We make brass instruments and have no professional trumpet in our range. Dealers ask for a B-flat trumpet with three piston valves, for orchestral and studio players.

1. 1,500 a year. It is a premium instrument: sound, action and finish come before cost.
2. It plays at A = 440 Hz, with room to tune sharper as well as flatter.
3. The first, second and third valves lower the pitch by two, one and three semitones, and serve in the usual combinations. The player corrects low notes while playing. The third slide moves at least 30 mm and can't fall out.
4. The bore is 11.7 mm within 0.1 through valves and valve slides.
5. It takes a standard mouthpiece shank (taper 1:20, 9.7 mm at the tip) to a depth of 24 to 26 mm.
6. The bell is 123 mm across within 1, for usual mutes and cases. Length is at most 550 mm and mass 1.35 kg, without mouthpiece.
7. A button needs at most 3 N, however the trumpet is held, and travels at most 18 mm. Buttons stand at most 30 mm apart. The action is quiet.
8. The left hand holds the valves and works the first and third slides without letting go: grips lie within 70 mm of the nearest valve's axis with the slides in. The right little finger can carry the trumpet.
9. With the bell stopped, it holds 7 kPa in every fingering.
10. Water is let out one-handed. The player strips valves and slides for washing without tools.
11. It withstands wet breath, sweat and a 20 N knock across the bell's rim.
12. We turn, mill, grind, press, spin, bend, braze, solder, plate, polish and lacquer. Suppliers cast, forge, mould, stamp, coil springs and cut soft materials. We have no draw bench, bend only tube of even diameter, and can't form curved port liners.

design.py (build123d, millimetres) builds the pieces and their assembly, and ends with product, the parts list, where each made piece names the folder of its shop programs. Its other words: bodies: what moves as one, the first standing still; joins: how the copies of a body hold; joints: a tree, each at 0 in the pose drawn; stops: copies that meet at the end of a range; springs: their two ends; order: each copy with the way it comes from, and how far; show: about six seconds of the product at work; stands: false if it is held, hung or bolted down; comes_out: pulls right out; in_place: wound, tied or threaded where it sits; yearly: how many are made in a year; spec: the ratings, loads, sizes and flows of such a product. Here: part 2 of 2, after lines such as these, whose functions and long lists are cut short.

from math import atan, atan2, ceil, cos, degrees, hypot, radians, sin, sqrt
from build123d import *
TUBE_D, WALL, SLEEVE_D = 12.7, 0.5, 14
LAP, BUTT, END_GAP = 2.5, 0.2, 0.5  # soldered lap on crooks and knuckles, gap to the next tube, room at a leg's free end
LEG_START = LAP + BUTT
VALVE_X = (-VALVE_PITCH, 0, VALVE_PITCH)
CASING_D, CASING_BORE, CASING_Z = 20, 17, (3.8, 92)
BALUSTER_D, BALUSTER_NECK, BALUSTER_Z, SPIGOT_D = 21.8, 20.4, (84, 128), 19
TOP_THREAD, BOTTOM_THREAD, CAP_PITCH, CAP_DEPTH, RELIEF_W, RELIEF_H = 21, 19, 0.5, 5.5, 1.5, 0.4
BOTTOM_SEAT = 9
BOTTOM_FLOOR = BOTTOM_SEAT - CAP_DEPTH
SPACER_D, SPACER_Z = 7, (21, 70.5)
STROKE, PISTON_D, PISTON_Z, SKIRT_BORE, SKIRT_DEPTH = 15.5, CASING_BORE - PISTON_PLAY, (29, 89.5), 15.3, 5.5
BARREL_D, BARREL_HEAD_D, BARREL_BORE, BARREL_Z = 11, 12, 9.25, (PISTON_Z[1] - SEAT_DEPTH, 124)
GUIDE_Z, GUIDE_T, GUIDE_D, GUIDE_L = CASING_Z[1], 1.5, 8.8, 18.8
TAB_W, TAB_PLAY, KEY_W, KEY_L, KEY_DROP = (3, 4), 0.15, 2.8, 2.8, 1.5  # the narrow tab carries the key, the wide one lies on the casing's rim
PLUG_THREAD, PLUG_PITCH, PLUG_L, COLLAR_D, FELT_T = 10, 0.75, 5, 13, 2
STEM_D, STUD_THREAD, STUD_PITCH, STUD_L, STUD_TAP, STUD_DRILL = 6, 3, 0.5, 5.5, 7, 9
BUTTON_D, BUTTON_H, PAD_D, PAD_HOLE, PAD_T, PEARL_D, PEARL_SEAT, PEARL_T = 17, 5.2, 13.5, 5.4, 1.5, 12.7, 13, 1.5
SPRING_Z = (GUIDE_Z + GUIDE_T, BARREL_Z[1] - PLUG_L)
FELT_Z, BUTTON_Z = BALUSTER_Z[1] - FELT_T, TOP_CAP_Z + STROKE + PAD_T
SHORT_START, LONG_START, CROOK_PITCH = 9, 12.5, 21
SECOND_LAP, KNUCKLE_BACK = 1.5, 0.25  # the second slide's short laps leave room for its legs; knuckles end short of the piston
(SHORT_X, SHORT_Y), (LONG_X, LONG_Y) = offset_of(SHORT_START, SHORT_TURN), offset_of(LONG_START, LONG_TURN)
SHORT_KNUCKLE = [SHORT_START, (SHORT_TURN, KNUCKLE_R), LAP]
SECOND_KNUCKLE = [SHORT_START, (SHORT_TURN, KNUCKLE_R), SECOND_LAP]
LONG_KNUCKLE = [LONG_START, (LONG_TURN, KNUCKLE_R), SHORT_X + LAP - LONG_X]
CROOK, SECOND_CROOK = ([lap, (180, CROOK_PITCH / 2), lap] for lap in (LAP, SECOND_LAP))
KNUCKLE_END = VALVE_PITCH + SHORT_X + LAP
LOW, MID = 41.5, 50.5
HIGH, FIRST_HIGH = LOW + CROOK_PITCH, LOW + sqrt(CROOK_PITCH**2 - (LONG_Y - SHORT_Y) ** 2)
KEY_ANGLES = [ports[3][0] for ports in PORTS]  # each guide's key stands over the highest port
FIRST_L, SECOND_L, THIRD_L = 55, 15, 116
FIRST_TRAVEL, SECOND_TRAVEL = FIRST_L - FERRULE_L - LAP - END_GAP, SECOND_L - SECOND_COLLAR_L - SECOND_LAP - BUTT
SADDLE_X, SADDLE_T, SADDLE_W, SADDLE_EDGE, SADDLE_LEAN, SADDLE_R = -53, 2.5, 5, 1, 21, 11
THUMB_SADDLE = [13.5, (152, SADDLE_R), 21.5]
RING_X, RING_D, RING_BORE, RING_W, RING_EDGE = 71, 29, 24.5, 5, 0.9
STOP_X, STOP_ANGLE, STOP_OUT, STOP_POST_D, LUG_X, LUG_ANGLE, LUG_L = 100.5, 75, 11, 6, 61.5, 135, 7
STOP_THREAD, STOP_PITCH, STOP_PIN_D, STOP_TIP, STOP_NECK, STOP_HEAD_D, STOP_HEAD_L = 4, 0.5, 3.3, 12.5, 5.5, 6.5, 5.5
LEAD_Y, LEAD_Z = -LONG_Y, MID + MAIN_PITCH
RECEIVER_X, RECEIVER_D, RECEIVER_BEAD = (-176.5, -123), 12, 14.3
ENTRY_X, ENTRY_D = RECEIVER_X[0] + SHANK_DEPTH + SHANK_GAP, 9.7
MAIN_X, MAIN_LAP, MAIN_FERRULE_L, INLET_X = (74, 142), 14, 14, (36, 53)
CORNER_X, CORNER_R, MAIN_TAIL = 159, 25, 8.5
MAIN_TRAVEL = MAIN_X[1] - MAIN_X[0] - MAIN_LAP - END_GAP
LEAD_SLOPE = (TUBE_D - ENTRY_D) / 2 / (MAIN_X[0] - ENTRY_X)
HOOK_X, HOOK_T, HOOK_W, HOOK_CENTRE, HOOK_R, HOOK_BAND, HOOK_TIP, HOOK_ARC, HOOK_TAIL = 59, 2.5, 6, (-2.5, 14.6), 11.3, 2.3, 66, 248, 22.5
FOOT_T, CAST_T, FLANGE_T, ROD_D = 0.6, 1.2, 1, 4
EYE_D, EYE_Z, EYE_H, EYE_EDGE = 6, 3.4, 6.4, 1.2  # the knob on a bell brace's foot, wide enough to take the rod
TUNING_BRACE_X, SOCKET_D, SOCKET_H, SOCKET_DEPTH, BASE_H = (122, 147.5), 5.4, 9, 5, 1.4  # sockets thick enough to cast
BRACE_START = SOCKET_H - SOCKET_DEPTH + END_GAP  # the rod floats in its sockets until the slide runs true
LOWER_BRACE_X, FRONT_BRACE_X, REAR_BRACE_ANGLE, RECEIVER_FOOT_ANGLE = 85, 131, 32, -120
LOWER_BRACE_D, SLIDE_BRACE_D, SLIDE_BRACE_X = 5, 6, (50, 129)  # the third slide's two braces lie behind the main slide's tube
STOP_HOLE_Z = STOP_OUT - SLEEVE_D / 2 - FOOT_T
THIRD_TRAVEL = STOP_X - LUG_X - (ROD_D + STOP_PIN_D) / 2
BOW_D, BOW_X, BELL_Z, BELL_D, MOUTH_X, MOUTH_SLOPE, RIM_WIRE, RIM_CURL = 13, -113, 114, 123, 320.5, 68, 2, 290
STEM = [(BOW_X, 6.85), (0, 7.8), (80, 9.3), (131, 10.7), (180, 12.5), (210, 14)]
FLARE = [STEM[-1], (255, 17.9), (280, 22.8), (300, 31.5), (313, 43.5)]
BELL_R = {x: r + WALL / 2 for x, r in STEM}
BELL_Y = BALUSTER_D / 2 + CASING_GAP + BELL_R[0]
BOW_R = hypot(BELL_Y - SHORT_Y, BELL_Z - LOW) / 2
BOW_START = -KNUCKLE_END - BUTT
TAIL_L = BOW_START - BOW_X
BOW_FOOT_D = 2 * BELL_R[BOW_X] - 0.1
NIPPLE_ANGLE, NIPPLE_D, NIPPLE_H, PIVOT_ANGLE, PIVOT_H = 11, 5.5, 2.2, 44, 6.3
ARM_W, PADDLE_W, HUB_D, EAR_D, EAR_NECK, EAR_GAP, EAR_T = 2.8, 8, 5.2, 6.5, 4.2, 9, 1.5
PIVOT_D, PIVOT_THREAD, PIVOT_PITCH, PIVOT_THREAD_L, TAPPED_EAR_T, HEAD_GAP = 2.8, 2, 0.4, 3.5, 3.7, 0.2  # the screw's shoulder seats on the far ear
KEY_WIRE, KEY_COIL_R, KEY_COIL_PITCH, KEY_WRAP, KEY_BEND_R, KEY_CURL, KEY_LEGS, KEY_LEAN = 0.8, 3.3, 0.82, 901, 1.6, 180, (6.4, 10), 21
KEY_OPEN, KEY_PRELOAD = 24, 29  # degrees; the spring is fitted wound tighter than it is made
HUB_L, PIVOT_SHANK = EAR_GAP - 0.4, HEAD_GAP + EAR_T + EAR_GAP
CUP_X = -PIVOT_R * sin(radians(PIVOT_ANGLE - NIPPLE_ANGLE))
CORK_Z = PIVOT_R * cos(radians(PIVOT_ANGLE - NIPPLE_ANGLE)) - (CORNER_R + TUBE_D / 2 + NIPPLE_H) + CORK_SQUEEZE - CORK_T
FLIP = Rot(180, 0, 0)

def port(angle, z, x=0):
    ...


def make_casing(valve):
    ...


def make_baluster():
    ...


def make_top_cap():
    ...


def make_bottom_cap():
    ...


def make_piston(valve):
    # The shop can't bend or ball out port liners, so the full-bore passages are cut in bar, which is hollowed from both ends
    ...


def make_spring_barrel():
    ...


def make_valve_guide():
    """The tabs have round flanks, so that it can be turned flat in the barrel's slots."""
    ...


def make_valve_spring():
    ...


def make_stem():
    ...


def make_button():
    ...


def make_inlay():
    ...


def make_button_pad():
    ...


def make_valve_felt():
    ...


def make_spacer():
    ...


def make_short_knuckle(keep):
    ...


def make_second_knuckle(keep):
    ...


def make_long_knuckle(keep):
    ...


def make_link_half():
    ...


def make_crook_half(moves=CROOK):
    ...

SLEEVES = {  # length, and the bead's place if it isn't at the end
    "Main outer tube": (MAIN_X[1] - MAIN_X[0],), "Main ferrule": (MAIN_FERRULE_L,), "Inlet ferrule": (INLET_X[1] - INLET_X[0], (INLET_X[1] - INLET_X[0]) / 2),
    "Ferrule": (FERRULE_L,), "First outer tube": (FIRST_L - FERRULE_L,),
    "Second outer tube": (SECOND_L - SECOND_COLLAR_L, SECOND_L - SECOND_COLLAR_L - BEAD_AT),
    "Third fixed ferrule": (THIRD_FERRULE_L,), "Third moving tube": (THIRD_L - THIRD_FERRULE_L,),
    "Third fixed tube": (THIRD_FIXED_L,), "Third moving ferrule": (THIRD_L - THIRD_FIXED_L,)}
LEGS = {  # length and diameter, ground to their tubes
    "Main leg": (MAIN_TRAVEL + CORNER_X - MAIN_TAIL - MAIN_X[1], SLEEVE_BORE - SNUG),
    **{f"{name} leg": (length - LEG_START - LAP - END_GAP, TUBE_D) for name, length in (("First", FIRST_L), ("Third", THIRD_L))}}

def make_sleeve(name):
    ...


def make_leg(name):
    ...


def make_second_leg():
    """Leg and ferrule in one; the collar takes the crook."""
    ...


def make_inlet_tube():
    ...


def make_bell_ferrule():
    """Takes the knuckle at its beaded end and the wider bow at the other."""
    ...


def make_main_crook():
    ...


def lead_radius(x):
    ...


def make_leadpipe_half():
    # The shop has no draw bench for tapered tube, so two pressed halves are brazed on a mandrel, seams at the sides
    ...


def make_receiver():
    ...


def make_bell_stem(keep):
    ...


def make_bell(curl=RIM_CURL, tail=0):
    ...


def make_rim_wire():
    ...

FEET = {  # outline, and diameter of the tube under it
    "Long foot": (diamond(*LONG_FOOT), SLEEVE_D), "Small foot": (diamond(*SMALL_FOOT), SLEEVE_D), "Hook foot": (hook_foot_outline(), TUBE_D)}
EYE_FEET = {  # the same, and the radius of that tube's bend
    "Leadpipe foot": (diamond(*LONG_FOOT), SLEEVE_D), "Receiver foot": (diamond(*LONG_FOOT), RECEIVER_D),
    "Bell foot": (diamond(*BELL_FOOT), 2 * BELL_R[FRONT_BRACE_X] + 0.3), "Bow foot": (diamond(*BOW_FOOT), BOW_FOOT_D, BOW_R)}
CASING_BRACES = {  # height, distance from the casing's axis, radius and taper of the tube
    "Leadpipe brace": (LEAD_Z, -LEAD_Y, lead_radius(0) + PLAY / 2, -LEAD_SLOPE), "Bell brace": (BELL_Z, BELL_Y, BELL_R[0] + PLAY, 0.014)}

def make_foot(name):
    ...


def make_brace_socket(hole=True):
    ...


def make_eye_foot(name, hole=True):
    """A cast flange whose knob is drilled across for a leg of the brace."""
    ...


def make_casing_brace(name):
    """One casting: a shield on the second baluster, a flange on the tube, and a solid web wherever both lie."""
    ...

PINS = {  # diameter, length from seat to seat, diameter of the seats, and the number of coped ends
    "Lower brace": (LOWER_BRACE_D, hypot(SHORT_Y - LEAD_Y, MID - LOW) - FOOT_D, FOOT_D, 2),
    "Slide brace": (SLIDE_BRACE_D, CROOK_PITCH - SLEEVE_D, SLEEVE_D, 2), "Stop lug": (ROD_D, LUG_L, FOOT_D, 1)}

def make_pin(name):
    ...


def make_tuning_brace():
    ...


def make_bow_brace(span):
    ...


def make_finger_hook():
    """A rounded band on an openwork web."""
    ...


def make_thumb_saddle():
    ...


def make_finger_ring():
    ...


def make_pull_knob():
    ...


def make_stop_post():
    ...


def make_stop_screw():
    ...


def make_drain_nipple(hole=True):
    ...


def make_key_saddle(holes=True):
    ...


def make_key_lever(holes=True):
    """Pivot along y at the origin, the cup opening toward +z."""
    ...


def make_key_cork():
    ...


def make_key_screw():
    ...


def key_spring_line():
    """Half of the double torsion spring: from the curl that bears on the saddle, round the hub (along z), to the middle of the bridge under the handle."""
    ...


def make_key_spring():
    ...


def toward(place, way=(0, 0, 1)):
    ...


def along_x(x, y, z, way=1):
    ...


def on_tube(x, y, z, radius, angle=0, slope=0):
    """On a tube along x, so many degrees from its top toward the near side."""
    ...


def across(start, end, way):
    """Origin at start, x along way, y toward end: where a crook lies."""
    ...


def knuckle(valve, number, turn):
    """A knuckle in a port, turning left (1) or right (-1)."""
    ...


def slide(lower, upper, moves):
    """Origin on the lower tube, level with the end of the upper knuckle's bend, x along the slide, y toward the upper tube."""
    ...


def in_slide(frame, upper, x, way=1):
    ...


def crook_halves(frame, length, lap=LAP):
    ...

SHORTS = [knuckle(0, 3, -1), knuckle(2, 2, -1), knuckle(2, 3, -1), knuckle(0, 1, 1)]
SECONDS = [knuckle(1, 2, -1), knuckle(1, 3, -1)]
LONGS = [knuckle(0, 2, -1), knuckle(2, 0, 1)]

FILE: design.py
LINKS = [knuckle(0, 0, -1), knuckle(1, 0, 1), knuckle(1, 1, -1), knuckle(2, 1, 1)]
KEYED = [port(angle, 0, x) for angle, x in zip(KEY_ANGLES, VALVE_X)]
FIRST = slide(LONGS[0], SHORTS[0], (LONG_KNUCKLE, SHORT_KNUCKLE))
SECOND = slide(*SECONDS, (SECOND_KNUCKLE, SECOND_KNUCKLE))

THIRD = slide(SHORTS[1], SHORTS[2], (SHORT_KNUCKLE, SHORT_KNUCKLE))
CORNER = Pos(CORNER_X, LEAD_Y, MID + CORNER_R)
NIPPLE = CORNER * Rot(0, 180 - NIPPLE_ANGLE, 0) * Pos(0, 0, CORNER_R + TUBE_D / 2)
KEY_SADDLE = CORNER * Rot(0, 180 - PIVOT_ANGLE, 0) * Pos(0, 0, CORNER_R + TUBE_D / 2)
PIVOT = Pos((KEY_SADDLE * Pos(0, 0, PIVOT_H)).position)
LEVER = PIVOT * Rot(0, -NIPPLE_ANGLE, 0)
KEY_SPRING = PIVOT * Rot(90, 0, 0) * Rot(0, 0, 90 + PIVOT_ANGLE + KEY_LEAN)
BOW_PLANE = across((BOW_START, SHORT_Y, LOW), (BOW_START, BELL_Y, BELL_Z), (-1, 0, 0))
BELL_SLOPE = (STEM[4][1] - STEM[2][1]) / (STEM[4][0] - STEM[2][0])
BRACE_ANGLE = degrees(atan2(BELL_Y - LEAD_Y, LEAD_Z - BELL_Z))
LOWER_ANGLE = degrees(atan2(SHORT_Y - LEAD_Y, MID - LOW))
LEADPIPE = Pos(ENTRY_X, LEAD_Y, LEAD_Z)
HOOK = on_tube(HOOK_X, LEAD_Y, LEAD_Z, lead_radius(HOOK_X), 0, LEAD_SLOPE)
BOW_SEAT = BOW_PLANE * Pos(TAIL_L, BOW_R) * Rot(0, 0, -REAR_BRACE_ANGLE) * Pos(0, BOW_R) * FLIP * Pos(0, 0, BOW_FOOT_D / 2)
REAR_X = BOW_SEAT.position.X
EYE_SEATS = {"Bow foot": BOW_SEAT, "Receiver foot": on_tube(REAR_X, LEAD_Y, LEAD_Z, RECEIVER_D / 2, RECEIVER_FOOT_ANGLE),
             "Leadpipe foot": on_tube(FRONT_BRACE_X, LEAD_Y, LEAD_Z, SLEEVE_D / 2, BRACE_ANGLE + 180),
             "Bell foot": on_tube(FRONT_BRACE_X, BELL_Y, BELL_Z, BELL_R[FRONT_BRACE_X], BRACE_ANGLE, BELL_SLOPE)}
LONG_SEATS = [on_tube(SADDLE_X, -SHORT_Y, FIRST_HIGH, SLEEVE_D / 2), on_tube(RING_X, SHORT_Y, HIGH, SLEEVE_D / 2)]
SMALL_SEATS = [on_tube(LOWER_BRACE_X, SHORT_Y, LOW, SLEEVE_D / 2, LOWER_ANGLE), on_tube(LOWER_BRACE_X, LEAD_Y, MID, SLEEVE_D / 2, LOWER_ANGLE + 180),
               on_tube(STOP_X, SHORT_Y, LOW, SLEEVE_D / 2, STOP_ANGLE), on_tube(LUG_X, SHORT_Y, HIGH, SLEEVE_D / 2, LUG_ANGLE)]
ON_FOOT = Pos(0, 0, FOOT_T)
STOP_SCREW = on_tube(STOP_X, SHORT_Y, LOW, STOP_OUT, STOP_ANGLE) * Rot(-90, 0, 0)


def bow_brace(*feet):
    """Place and span of a brace whose legs stand in the eyes of these feet."""
    start, end = ((EYE_SEATS[name] * Pos(0, 0, EYE_Z)).position for name in feet)
    end = Vector(start.X, end.Y, end.Z)
    return across(start, end, (-1, 0, 0)) * Pos(-EYE_D / 2, 0), (end - start).length


(REAR_BRACE, REAR_SPAN), (FRONT_BRACE, FRONT_SPAN) = bow_brace("Bow foot", "Receiver foot"), bow_brace("Leadpipe foot", "Bell foot")

if __name__ == "__main__":
    valves = [Pos(x, 0) for x in VALVE_X]
    sleeves, legs = {name: make_sleeve(name) for name in SLEEVES}, {name: make_leg(name) for name in LEGS}
    feet, pins = {name: make_foot(name) for name in FEET}, {name: make_pin(name) for name in PINS}

    def copies(piece, places):
        return [place * piece for place in places]

    def in_valves(piece, z=0):
        return copies(piece, [valve * Pos(0, 0, z) for valve in valves])

    assembly = Compound(children=[
        valves[0] * make_casing(0),  # First casing-1
        valves[1] * make_casing(1),  # Second casing-1
        valves[2] * make_casing(2),  # Third casing-1

        *in_valves(make_baluster()),  # Baluster
        *copies(make_spacer(), [Pos(x / 2, 0, z) * Rot(0, 90, 0) for x in VALVE_X[::2] for z in SPACER_Z]),  # Spacer
        *copies(make_short_knuckle(Keep.TOP), SHORTS),  # Short knuckle left half
        *copies(make_short_knuckle(Keep.BOTTOM), SHORTS),  # Short knuckle right half
        *copies(make_second_knuckle(Keep.TOP), SECONDS),  # Second knuckle left half
        *copies(make_second_knuckle(Keep.BOTTOM), SECONDS),  # Second knuckle right half
        *copies(make_long_knuckle(Keep.TOP), LONGS),  # Long knuckle left half
        *copies(make_long_knuckle(Keep.BOTTOM), LONGS),  # Long knuckle right half
        *copies(make_link_half(), LINKS),  # Link knuckle half
        valves[0] * make_piston(0),  # First piston-1
        valves[1] * make_piston(1),  # Second piston-1
        valves[2] * make_piston(2),  # Third piston-1
        *copies(make_spring_barrel(), KEYED),  # Spring barrel

        *copies(make_valve_guide(), [place * Pos(0, 0, GUIDE_Z) for place in KEYED]),  # Valve guide
        *in_valves(make_valve_spring(), SPRING_Z[0]),  # Valve spring
        *in_valves(make_stem()),  # Stem
        *in_valves(make_valve_felt(), FELT_Z),  # Valve felt
        *in_valves(make_top_cap()),  # Top cap
        *in_valves(make_bottom_cap()),  # Bottom cap
        *in_valves(make_button(), BUTTON_Z),  # Button
        *in_valves(make_button_pad(), BUTTON_Z - PAD_T),  # Button pad
        *in_valves(make_inlay(), BUTTON_Z + BUTTON_H - PEARL_T),  # Inlay
        *copies(make_crook_half(), crook_halves(FIRST, FIRST_L) + crook_halves(THIRD, THIRD_L)),  # Crook half
        *copies(make_crook_half(SECOND_CROOK), crook_halves(SECOND, SECOND_L, SECOND_LAP)),  # Second crook half
        *copies(sleeves["Ferrule"], [in_slide(FIRST, 1, 0), in_slide(FIRST, 0, FIRST_L, -1)]),  # Ferrule
        *copies(sleeves["First outer tube"], [in_slide(FIRST, 0, 0), in_slide(FIRST, 1, FIRST_L, -1)]),  # First outer tube
        *copies(legs["First leg"], [in_slide(FIRST, 1, LEG_START), in_slide(FIRST, 0, FIRST_L - LEG_START, -1)]),  # First leg
        *copies(sleeves["Second outer tube"], [in_slide(SECOND, upper, 0) for upper in (0, 1)]),  # Second outer tube
        *copies(make_second_leg(), [in_slide(SECOND, upper, SECOND_L, -1) for upper in (0, 1)]),  # Second leg
        in_slide(THIRD, 1, 0) * sleeves["Third fixed ferrule"],  # Third fixed ferrule-1
        in_slide(THIRD, 0, 0) * sleeves["Third fixed tube"],  # Third fixed tube-1
        in_slide(THIRD, 1, THIRD_L, -1) * sleeves["Third moving tube"],  # Third moving tube-1
        in_slide(THIRD, 0, THIRD_L, -1) * sleeves["Third moving ferrule"],  # Third moving ferrule-1
        *copies(legs["Third leg"], [in_slide(THIRD, 1, LEG_START), in_slide(THIRD, 0, THIRD_L - LEG_START, -1)]),  # Third leg
        *copies(pins["Slide brace"], [on_tube(x, SHORT_Y, LOW, SLEEVE_D / 2) for x in SLIDE_BRACE_X]),  # Slide brace
        *copies(make_pull_knob(), [frame * Pos(length + CROOK_PITCH / 2, CROOK_PITCH / 2) * FLIP * Pos(0, 0, TUBE_D / 2) * Rot(0, 0, 90)
                                   for frame, length in ((FIRST, FIRST_L), (SECOND, SECOND_L))]),  # Pull knob
        *copies(feet["Long foot"], LONG_SEATS),  # Long foot
        *copies(feet["Small foot"], SMALL_SEATS),  # Small foot
        LONG_SEATS[0] * Pos(0, 0, FOOT_T + SADDLE_T / 2 + SADDLE_R) * Rot(90, 0, 0) * Rot(0, 0, SADDLE_LEAN - 90) * Pos(-THUMB_SADDLE[0], -SADDLE_R) * make_thumb_saddle(),  # Thumb saddle-1
        LONG_SEATS[1] * Pos(0, RING_W / 2, FOOT_T + RING_D / 2) * Rot(90, 0, 0) * make_finger_ring(),  # Finger ring-1
        SMALL_SEATS[0] * ON_FOOT * pins["Lower brace"],  # Lower brace-1
        SMALL_SEATS[2] * ON_FOOT * make_stop_post(),  # Stop post-1
        STOP_SCREW * make_stop_screw(),  # Stop screw-1
        SMALL_SEATS[3] * ON_FOOT * pins["Stop lug"],  # Stop lug-1
        along_x(INLET_X[0], LEAD_Y, MID) * sleeves["Inlet ferrule"],  # Inlet ferrule-1
        along_x(KNUCKLE_END + BUTT, LEAD_Y, MID) * make_inlet_tube(),  # Inlet tube-1
        *copies(sleeves["Main outer tube"], [along_x(MAIN_X[0], LEAD_Y, z) for z in (MID, LEAD_Z)]),  # Main outer tube
        *copies(sleeves["Main ferrule"], [along_x(MAIN_X[1] + MAIN_FERRULE_L, LEAD_Y, z, -1) for z in (MID, LEAD_Z)]),  # Main ferrule
        *copies(legs["Main leg"], [along_x(CORNER_X - MAIN_TAIL, LEAD_Y, z, -1) for z in (MID, LEAD_Z)]),  # Main leg
        Pos(CORNER_X - MAIN_TAIL, LEAD_Y, MID) * Rot(90, 0, 0) * make_main_crook(),  # Main crook-1
        *copies(make_brace_socket(), [on_tube(x, LEAD_Y, z, SLEEVE_D / 2, angle) for x in TUNING_BRACE_X for z, angle in ((MID, 0), (LEAD_Z, 180))]),  # Brace socket
        *copies(make_tuning_brace(), [on_tube(x, LEAD_Y, MID, SLEEVE_D / 2 + BRACE_START) for x in TUNING_BRACE_X]),  # Tuning brace
        *copies(make_leadpipe_half(), [LEADPIPE * Rot(angle, 0, 0) for angle in (0, 180)]),  # Leadpipe half
        along_x(RECEIVER_X[0], LEAD_Y, LEAD_Z) * make_receiver(),  # Receiver-1
        HOOK * feet["Hook foot"],  # Hook foot-1
        HOOK * ON_FOOT * make_finger_hook(),  # Finger hook-1
        along_x(LAP - KNUCKLE_END, SHORT_Y, LOW, -1) * make_bell_ferrule(),  # Bell ferrule-1
        BOW_PLANE * make_bell_stem(Keep.TOP),  # Bell stem left half-1
        BOW_PLANE * make_bell_stem(Keep.BOTTOM),  # Bell stem right half-1
        along_x(0, BELL_Y, BELL_Z) * make_bell(),  # Bell-1
        along_x(MOUTH_X, BELL_Y, BELL_Z) * make_rim_wire(),  # Rim wire-1
        port(180, LEAD_Z) * make_casing_brace("Leadpipe brace"),  # Leadpipe brace-1
        Pos(0, 0, BELL_Z) * make_casing_brace("Bell brace"),  # Bell brace-1
        EYE_SEATS["Bow foot"] * make_eye_foot("Bow foot"),  # Bow foot-1
        EYE_SEATS["Receiver foot"] * make_eye_foot("Receiver foot"),  # Receiver foot-1
        EYE_SEATS["Leadpipe foot"] * make_eye_foot("Leadpipe foot"),  # Leadpipe foot-1
        EYE_SEATS["Bell foot"] * make_eye_foot("Bell foot"),  # Bell foot-1
        REAR_BRACE * make_bow_brace(REAR_SPAN),  # Rear brace-1
        FRONT_BRACE * make_bow_brace(FRONT_SPAN),  # Front brace-1
        NIPPLE * make_drain_nipple(),  # Drain nipple-1
        KEY_SADDLE * make_key_saddle(),  # Key saddle-1
        LEVER * make_key_lever(),  # Key lever-1
        LEVER * Pos(CUP_X, 0, CORK_Z) * make_key_cork(),  # Key cork-1
        PIVOT * Rot(90, 0, 0) * Pos(0, 0, PIVOT_SHANK - EAR_GAP / 2) * make_key_screw(),  # Key screw-1
        KEY_SPRING * make_key_spring(),  # Key spring-1
    ])


# ---- How it holds together and goes together
def pair(kind, n):
    """The two half shells of a knuckle, a crook, the leadpipe or the bell's stem."""
    if kind in ("Short knuckle", "Second knuckle", "Long knuckle", "Bell stem"):
        return [f"{kind} left half-{n}", f"{kind} right half-{n}"]
    return [f"{kind} half-{2 * n - 1}", f"{kind} half-{2 * n}"]


def soldered(*row):
    """Each copy, or pair of half shells, is soldered to the next."""
    row = [[item] if isinstance(item, str) else item for item in row]
    return [[a, b, "solder"] for first, second in zip(row, row[1:]) for a in first for b in second]


def put(names, way=None, travel=30):
    step = {"put": [names] if isinstance(names, str) else names}
    return step | {"from": Vector(way), "travel": travel} if way else step


def group(name, *steps):
    return {"group": name, "steps": list(steps)}


def seamed(kind, n, place, way, travel=30):
    first, second = pair(kind, n)
    return [group(f"{kind} {n}", put(first), put(second, -toward(place), 10)), put(f"@{kind} {n}", way, travel)]


def footed(fitting, way):
    """A fitting is silver-soldered to its foot before the foot is soft-soldered to the tube."""
    return [group(f"{fitting} on its foot", put(FOOTED[fitting]), put(fitting, way)), put(f"@{fitting} on its foot", way)]


def tuning_brace(n, way):
    return [group(f"tuning brace {n}", put(f"Brace socket-{2 * n - 1}"), put(f"Tuning brace-{n}", Z), put(f"Brace socket-{2 * n}", Z)), put(f"@tuning brace {n}", way, 120)]


def piston_group(n):
    keyed = KEYED[n - 1]
    turn = {"at": [VALVE_X[n - 1], 0, GUIDE_Z + GUIDE_T / 2], "axis": toward(keyed, X), "angle": 90}
    return [group(f"piston {n}", put(f"{ORDINALS[n - 1]} piston-1"), put(f"Spring barrel-{n}", Z),
                  {"put": [f"Valve guide-{n}"], "turn": turn, "path": [toward(keyed, (0, -KEY_DROP / 2, 8)), toward(keyed, (-25, 0, 0))]},
                  put(f"Valve spring-{n}", Z, 40), put(f"Stem-{n}", Z), put(f"Valve felt-{n}", Z, 40)),
            put(f"@piston {n}", Z, 110), put(f"Top cap-{n}", Z, 40),
            group(f"button {n}", put(f"Button-{n}"), put(f"Inlay-{n}", Z), put(f"Button pad-{n}", -Z)), put(f"@button {n}", Z), put(f"Bottom cap-{n}", -Z)]


def made(material, finish, *names, **words):
    return {name: {"folder": name.lower().replace(" ", "_"), "material": material, "finish": finish, **words} for name in names}


def thread(male, d, pitch, z0, z1):
    return {"male": male, "d": d, "pitch": pitch, "from": [0, 0, z0], "to": [0, 0, z1]}


X, Y, Z = Vector(1, 0, 0), Vector(0, 1, 0), Vector(0, 0, 1)
ORDINALS, VALVES = ("First", "Second", "Third"), (1, 2, 3)
CASINGS = [f"{name} casing-1" for name in ORDINALS]
SHORT, SECOND_PAIR, LONG, LINK = ({n: pair(kind, n) for n in range(1, count + 1)}
                                  for kind, count in (("Short knuckle", 4), ("Second knuckle", 2), ("Long knuckle", 2), ("Link knuckle", 2)))
CROOKS = {1: pair("Crook", 1), 2: pair("Second crook", 1), 3: pair("Crook", 2)}
LEAD, BELL_STEM = pair("Leadpipe", 1), pair("Bell stem", 1)
FOOTED = {"Finger hook-1": "Hook foot-1", "Thumb saddle-1": "Long foot-1", "Finger ring-1": "Long foot-2", "Stop post-1": "Small foot-3", "Stop lug-1": "Small foot-4"}
OUT = toward(SECOND, X)
KEY_TIPS = [(KEY_SPRING * (key_spring_line() ^ end)).position for end in (0, 1)]
AIR = {"of": "air", "bar": 0.07, "in": [ENTRY_X + 2, LEAD_Y, LEAD_Z], "bore": ENTRY_D - 2 * WALL}

product = {
    "name": "B-flat trumpet",
    "yearly": 1500,
    "pieces": {
        **made("brass C260", "brass", "Bell", set=True),
        **made("brass C260", "brass", *(f"{kind} {side} half" for kind in ("Bell stem", "Short knuckle", "Second knuckle", "Long knuckle") for side in ("left", "right")),
               "Rim wire", "Leadpipe half", "Main crook", "Crook half", "Second crook half", "Link knuckle half", "Bell ferrule", "Second leg", *SLEEVES, *FEET,
               "Rear brace", "Front brace", "Thumb saddle"),
        **made("nickel silver", "nickel", *LEGS, "Inlet tube", "First piston", "Second piston", "Third piston"),
        **made("brass C360", "brass", "Spacer", "Receiver", "Finger ring", "Pull knob", "Tuning brace", *PINS),
        **made("brass C360", "brass", "First casing", "Second casing", "Third casing", threads=[thread(True, BOTTOM_THREAD, CAP_PITCH, CASING_Z[0], BOTTOM_SEAT)]),
        **made("brass C360", "brass", "Baluster", threads=[thread(True, TOP_THREAD, CAP_PITCH, BALUSTER_Z[1] - CAP_DEPTH, BALUSTER_Z[1])]),
        **made("brass C360", "brass", "Top cap", threads=[thread(False, TOP_THREAD, CAP_PITCH, BALUSTER_Z[1] - CAP_DEPTH, BALUSTER_Z[1])]),
        **made("brass C360", "brass", "Bottom cap", threads=[thread(False, BOTTOM_THREAD, CAP_PITCH, BOTTOM_FLOOR, BOTTOM_SEAT)]),
        **made("brass C360", "brass", "Spring barrel", threads=[thread(False, PLUG_THREAD, PLUG_PITCH, SPRING_Z[1], BARREL_Z[1])]),
        **made("aluminium 6061-T6", "aluminium", "Stem", threads=[thread(True, PLUG_THREAD, PLUG_PITCH, SPRING_Z[1], BARREL_Z[1]),
                                                                  thread(False, STUD_THREAD, STUD_PITCH, BUTTON_Z - STUD_TAP, BUTTON_Z)]),
        **made("brass C360", "brass", "Button", threads=[thread(True, STUD_THREAD, STUD_PITCH, -STUD_L, 0)]),
        **made("brass C360", "brass", "Key screw", threads=[thread(True, PIVOT_THREAD, PIVOT_PITCH, -PIVOT_SHANK - PIVOT_THREAD_L, -PIVOT_SHANK)]),
        **made("nickel silver", "nickel", "Stop screw", threads=[thread(True, STOP_THREAD, STOP_PITCH, -STOP_POST_D / 2, STOP_POST_D / 2)]),
        **made("brass C360", "brass", "Stop post", threads=[{"male": False, "d": STOP_THREAD, "pitch": STOP_PITCH,
                                                             "from": [0, -STOP_POST_D / 2, STOP_HOLE_Z], "to": [0, STOP_POST_D / 2, STOP_HOLE_Z]}]),
        **made("brass CC754S", "brass", "Key saddle", threads=[{"male": False, "d": PIVOT_THREAD, "pitch": PIVOT_PITCH,
                                                                "from": [0, EAR_GAP / 2, PIVOT_H], "to": [0, EAR_GAP / 2 + TAPPED_EAR_T, PIVOT_H]}]),

        **made("brass CC754S", "brass", "Finger hook", "Brace socket", "Drain nipple", "Key lever", *EYE_FEET, *CASING_BRACES),
        **made("acetal (POM)", "white plastic", "Valve guide"),
        **made("stainless spring steel 301", "stainless steel", "Valve spring"),
        **made("stainless spring steel 301", "stainless steel", "Key spring", flexible=True),
        **made("rubber NBR", "black rubber", "Button pad"),
        **made("felt", "white felt", "Valve felt"),
        **made("cork", "cork", "Key cork"),
        **made("acetate", "#f3efe4 plastic", "Inlay"),
    },
    "bodies": {
        "body": CASINGS,
        **{f"piston {n}": [f"{ORDINALS[n - 1]} piston-1", *(f"{name}-{n}" for name in ("Spring barrel", "Stem", "Valve felt", "Button", "Button pad", "Inlay"))] for n in VALVES},
        "first slide": [*CROOKS[1], "Ferrule-2", "First outer tube-2", "First leg-2", "Pull knob-1", "Long foot-1", "Thumb saddle-1"],
        "second slide": [*CROOKS[2], "Second leg-1", "Second leg-2", "Pull knob-2"],
        "third slide": [*CROOKS[3], "Third moving tube-1", "Third moving ferrule-1", "Third leg-2", "Slide brace-2", "Long foot-2", "Finger ring-1",
                        "Small foot-4", "Stop lug-1"],
        "main slide": ["Main crook-1", "Main ferrule-1", "Main ferrule-2", "Main leg-1", "Main leg-2", "Brace socket-3", "Brace socket-4", "Tuning brace-2",
                       "Drain nipple-1", "Key saddle-1", "Key screw-1", "Key spring-1"],
        "water key": ["Key lever-1", "Key cork-1"],
    },
    "joins": [
        # Brazed by torch at 850 C, so that they stay shut afterwards: the seams of the half shells and of the bell.
        *[[*halves, "solder"] for kind in (SHORT, SECOND_PAIR, LONG, LINK, CROOKS) for halves in kind.values()],
        *soldered(*LEAD),
        *soldered(*BELL_STEM),
        *soldered(BELL_STEM, "Bell-1"),

        # Silver solder at 650 C: the valve block, the pistons, and the fittings on their feet
        *[join for n in VALVES for join in soldered(CASINGS[n - 1], f"Baluster-{n}") + soldered(f"{ORDINALS[n - 1]} piston-1", f"Spring barrel-{n}")],
        *[join for n in (1, 2) for link in (LINK[n], f"Spacer-{2 * n - 1}", f"Spacer-{2 * n}") for join in soldered(CASINGS[n - 1], link, CASINGS[n])],
        *soldered(CASINGS[0], SHORT[1] + SHORT[4] + LONG[1]),
        *soldered(CASINGS[1], SECOND_PAIR[1] + SECOND_PAIR[2]),
        *soldered(CASINGS[2], SHORT[2] + SHORT[3] + LONG[2]),
        *soldered("Leadpipe brace-1", "Baluster-2", "Bell brace-1"),
        *[[fitting, base, "solder"] for fitting, base in FOOTED.items()],
        *soldered("Small foot-1", "Lower brace-1", "Small foot-2"),
        *[[CROOKS[n][1], f"Pull knob-{n}", "solder"] for n in (1, 2)],
        # Soft solder, afterwards: tubes, braces and feet. The slides are soldered on a jig, with the tube ends sized to their ferrules
        *soldered(SHORT[1], "Ferrule-1", "First leg-1"),
        *soldered(LONG[1], "First outer tube-1"),
        *soldered(SECOND_PAIR[1], "Second outer tube-1"),
        *soldered(SECOND_PAIR[2], "Second outer tube-2"),
        *soldered(SHORT[2], "Third fixed tube-1", ["Small foot-1", "Small foot-3", "Slide brace-1"]),
        *soldered(SHORT[3], "Third fixed ferrule-1", ["Third leg-1", "Slide brace-1"]),
        *soldered(SHORT[4], "Bell ferrule-1", BELL_STEM),
        *soldered(BELL_STEM[1], "Bow foot-1", "Rear brace-1", "Receiver foot-1", "Receiver-1", LEAD, "Main outer tube-2"),
        *soldered(LONG[2], "Inlet ferrule-1", "Inlet tube-1", "Main outer tube-1", "Brace socket-1", "Tuning brace-1", "Brace socket-2", "Main outer tube-2",
                  "Leadpipe foot-1", "Front brace-1", "Bell foot-1", BELL_STEM[1], "Bell brace-1"),
        *soldered("Bell-1", "Rim wire-1"),
        *soldered("Small foot-2", "Main outer tube-1"),
        *soldered("Leadpipe brace-1", LEAD),
        *soldered(LEAD[0], "Hook foot-1"),
        *soldered("First leg-2", "Ferrule-2", CROOKS[1], "First outer tube-2", "Long foot-1"),
        *soldered("Second leg-1", CROOKS[2], "Second leg-2"),
        *soldered("Third leg-2", "Third moving ferrule-1", CROOKS[3], "Third moving tube-1", ["Long foot-2", "Small foot-4"]),
        *soldered("Third moving ferrule-1", "Slide brace-2", "Third moving tube-1"),
        *soldered("Main leg-1", "Main ferrule-1", "Main crook-1", "Main ferrule-2", "Main leg-2"),
        *soldered("Main ferrule-1", "Brace socket-3", "Tuning brace-2", "Brace socket-4", "Main ferrule-2"),
        *soldered("Drain nipple-1", "Main crook-1", "Key saddle-1"),
        *[[f"{name}-{n}", f"Button-{n}", "glue"] for name in ("Inlay", "Button pad") for n in VALVES],
        ["Key cork-1", "Key lever-1", "glue"],
    ],
    "joints": [
        *[{"name": f"valve {n}", "type": "slide", "on": "body", "moves": f"piston {n}", "at": [VALVE_X[n - 1], 0, HIGH], "axis": -Z, "range": [0, STROKE]} for n in VALVES],
        {"name": "first slide", "type": "slide", "on": "body", "moves": "first slide", "at": FIRST.position, "axis": -X, "range": [0, FIRST_TRAVEL], "comes_out": True},
        {"name": "second slide", "type": "slide", "on": "body", "moves": "second slide", "at": SECOND.position, "axis": OUT, "range": [0, SECOND_TRAVEL], "comes_out": True},
        # With the stop screw taken out, the third slide pulls right out too
        {"name": "third slide", "type": "slide", "on": "body", "moves": "third slide", "at": THIRD.position, "axis": X, "range": [0, THIRD_TRAVEL]},
        # The main slide leaves its tubes half a millimetre past this range, and is lifted away before it reaches the bell
        {"name": "main slide", "type": "slide", "on": "body", "moves": "main slide", "at": [MAIN_X[1], LEAD_Y, MID], "axis": X, "range": [0, MAIN_TRAVEL - END_GAP], "comes_out": True},
        {"name": "water key", "type": "hinge", "on": "main slide", "moves": "water key", "at": PIVOT.position, "axis": -Y, "range": [0, KEY_OPEN]},
    ],
    "stops": [
        *[{"joint": f"valve {n}", "at": at, "between": [f"{pad}-{n}", f"Top cap-{n}"]} for n in VALVES for at, pad in ((0, "Valve felt"), (STROKE, "Button pad"))],
        {"joint": "first slide", "at": 0, "between": ["Ferrule-2", "First outer tube-1"]},
        {"joint": "second slide", "at": 0, "between": ["Second leg-1", "Second outer tube-1"]},
        {"joint": "third slide", "at": 0, "between": ["Third moving ferrule-1", "Third fixed tube-1"]},
        {"joint": "third slide", "at": THIRD_TRAVEL, "between": ["Stop lug-1", "Stop screw-1"]},
        {"joint": "main slide", "at": 0, "between": ["Main ferrule-1", "Main outer tube-1"]},
        {"joint": "water key", "at": 0, "between": ["Key cork-1", "Drain nipple-1"]},
        {"joint": "water key", "at": KEY_OPEN, "between": ["Key lever-1", "Main crook-1"]},
    ],
    "springs": [
        *[{"copy": f"Valve spring-{n}", "from": ["body", [VALVE_X[n - 1], 0, SPRING_Z[0]]], "to": [f"piston {n}", [VALVE_X[n - 1], 0, SPRING_Z[1]]]} for n in VALVES],
        {"copy": "Key spring-1", "from": ["main slide", KEY_TIPS[0]], "to": ["water key", KEY_TIPS[1]]},
    ],
    "order": [
        # Valve block
        put(CASINGS[1]),
        *seamed("Link knuckle", 1, LINKS[0], toward(LINKS[1], X)), *seamed("Link knuckle", 2, LINKS[2], toward(LINKS[2], X)),
        put(["Spacer-1", "Spacer-2"], -X), put(["Spacer-3", "Spacer-4"], X),
        put(CASINGS[0], -toward(LINKS[0], X)), put(CASINGS[2], -toward(LINKS[3], X)),
        put([f"Baluster-{n}" for n in VALVES], Z),
        *[step for kind, places in (("Short knuckle", SHORTS), ("Second knuckle", SECONDS), ("Long knuckle", LONGS))
          for n, place in enumerate(places, 1) for step in seamed(kind, n, place, toward(place, X))],
        put("Leadpipe brace-1", -Y), put("Bell brace-1", Y),
        # Fixed tubes
        put(["Ferrule-1", "First outer tube-1"], -X), put("First leg-1", -X),
        put(["Second outer tube-1", "Second outer tube-2"], OUT),
        put(["Third fixed ferrule-1", "Third fixed tube-1", "Inlet ferrule-1"], X), put("Slide brace-1", X, 70),
        group("lower brace", put("Lower brace-1"), put("Small foot-1", -toward(SMALL_SEATS[0])), put("Small foot-2", toward(SMALL_SEATS[0]))),
        put("@lower brace", toward(SMALL_SEATS[0])), *footed("Stop post-1", toward(SMALL_SEATS[2])), put(["Third leg-1", "Inlet tube-1"], X, 80),
        put("Main outer tube-1", X, 100),
        # Leadpipe and bell
        group("leadpipe", put(LEAD[0]), put(LEAD[1], -Z), put("Receiver-1", -X), put("Main outer tube-2", X), *footed("Finger hook-1", Z),
              put("Receiver foot-1", toward(EYE_SEATS["Receiver foot"]))),
        put("@leadpipe", -Y), *tuning_brace(1, X),
        put("Leadpipe foot-1", toward(EYE_SEATS["Leadpipe foot"])),  # after the tuning brace, which couldn't slide past it
        group("flare", put("Rim wire-1"), put("Bell-1", X, 130)),
        group("bell", *seamed("Bell stem", 1, BOW_PLANE, None), put("@flare", X), put("Bell ferrule-1", X),
              *[put(f"{name}-1", toward(EYE_SEATS[name])) for name in ("Bow foot", "Bell foot")]),
        {"put": ["@bell"], "path": [[-LEG_START, 0, 0], [0, 120, 0]]},
        put("Rear brace-1", -X, 60), {"put": ["Front brace-1"], "path": [[-2 * EYE_D, 0, 0], [0, 0, 40]]},
        # Slides
        group("first slide", *seamed("Crook", 1, FIRST, None), put("Pull knob-1", -toward(FIRST)), put(["Ferrule-2", "First outer tube-2"], X), put("First leg-2", X),
              *footed("Thumb saddle-1", Z)),
        group("second slide", *seamed("Second crook", 1, SECOND, None), put("Pull knob-2", -toward(SECOND)), put(["Second leg-1", "Second leg-2"], -OUT)),
        group("third slide", *seamed("Crook", 2, THIRD, None), put(["Third moving tube-1", "Third moving ferrule-1"], -X), put("Slide brace-2", -X, 80),
              put("Third leg-2", -X, 60), *footed("Finger ring-1", Z), *footed("Stop lug-1", toward(SMALL_SEATS[3]))),
        group("main slide", put("Main crook-1"), put(["Main ferrule-1", "Main ferrule-2"], -X), put(["Main leg-1", "Main leg-2"], -X), *tuning_brace(2, -X),
              put("Drain nipple-1", toward(NIPPLE)), put("Key saddle-1", toward(KEY_SADDLE)),
              group("key", put("Key lever-1"), put("Key cork-1", toward(LEVER)), {"put": ["Key spring-1"], "in_place": "opened"}),  # its coils are sprung apart over the hub
              put("@key", toward(KEY_SADDLE)), put("Key screw-1", -Y)),
        {"put": ["@first slide"], "path": [[-FIRST_L, 0, 0], [0, -60, 0]]}, put("@second slide", OUT),
        {"put": ["@third slide"], "path": [[THIRD_L, 0, 0], [0, 0, -100]]}, {"put": ["@main slide"], "path": [[MAIN_TRAVEL + 2, 0, 0], [0, -60, 0]]},
        put("Stop screw-1", -toward(STOP_SCREW)),
        # Valves
        *[step for n in VALVES for step in piston_group(n)],
    ],
    "show": [
        {"move": {"valve 1": STROKE}, "seconds": 0.5},
        {"move": {"valve 1": 0, "valve 2": STROKE}, "seconds": 0.5},
        {"move": {"valve 2": 0, "valve 3": STROKE}, "seconds": 0.5},
        {"move": {"valve 1": STROKE, "valve 2": STROKE, "third slide": 30, "first slide": 15}, "seconds": 1.2},
        {"move": {"valve 1": 0, "valve 2": 0, "valve 3": 0, "third slide": 0, "first slide": 0}, "seconds": 1},
        {"move": {"main slide": 25}, "seconds": 0.8},
        {"move": {"water key": KEY_OPEN}, "seconds": 0.7},
        {"move": {"water key": 0, "main slide": 0}, "seconds": 0.8},
    ],
    "stands": False,
    "spec": {
        "size": [MOUTH_X + RIM_WIRE / 2 + WALL - RECEIVER_X[0], None, BELL_Z + BELL_D / 2],
        "grams": 1164,
        "work": [{"drive": f"valve {n}", "by": "finger", "out": f"valve {n}", "travel": STROKE} for n in VALVES],
        "flows": [{**AIR, "out": [FLARE[0][0], BELL_Y, BELL_Z], "open": {f"valve {n}": STROKE * (n in down) for n in VALVES}} for down in ((), (1,), (2,), (3,), VALVES)],
    },
}
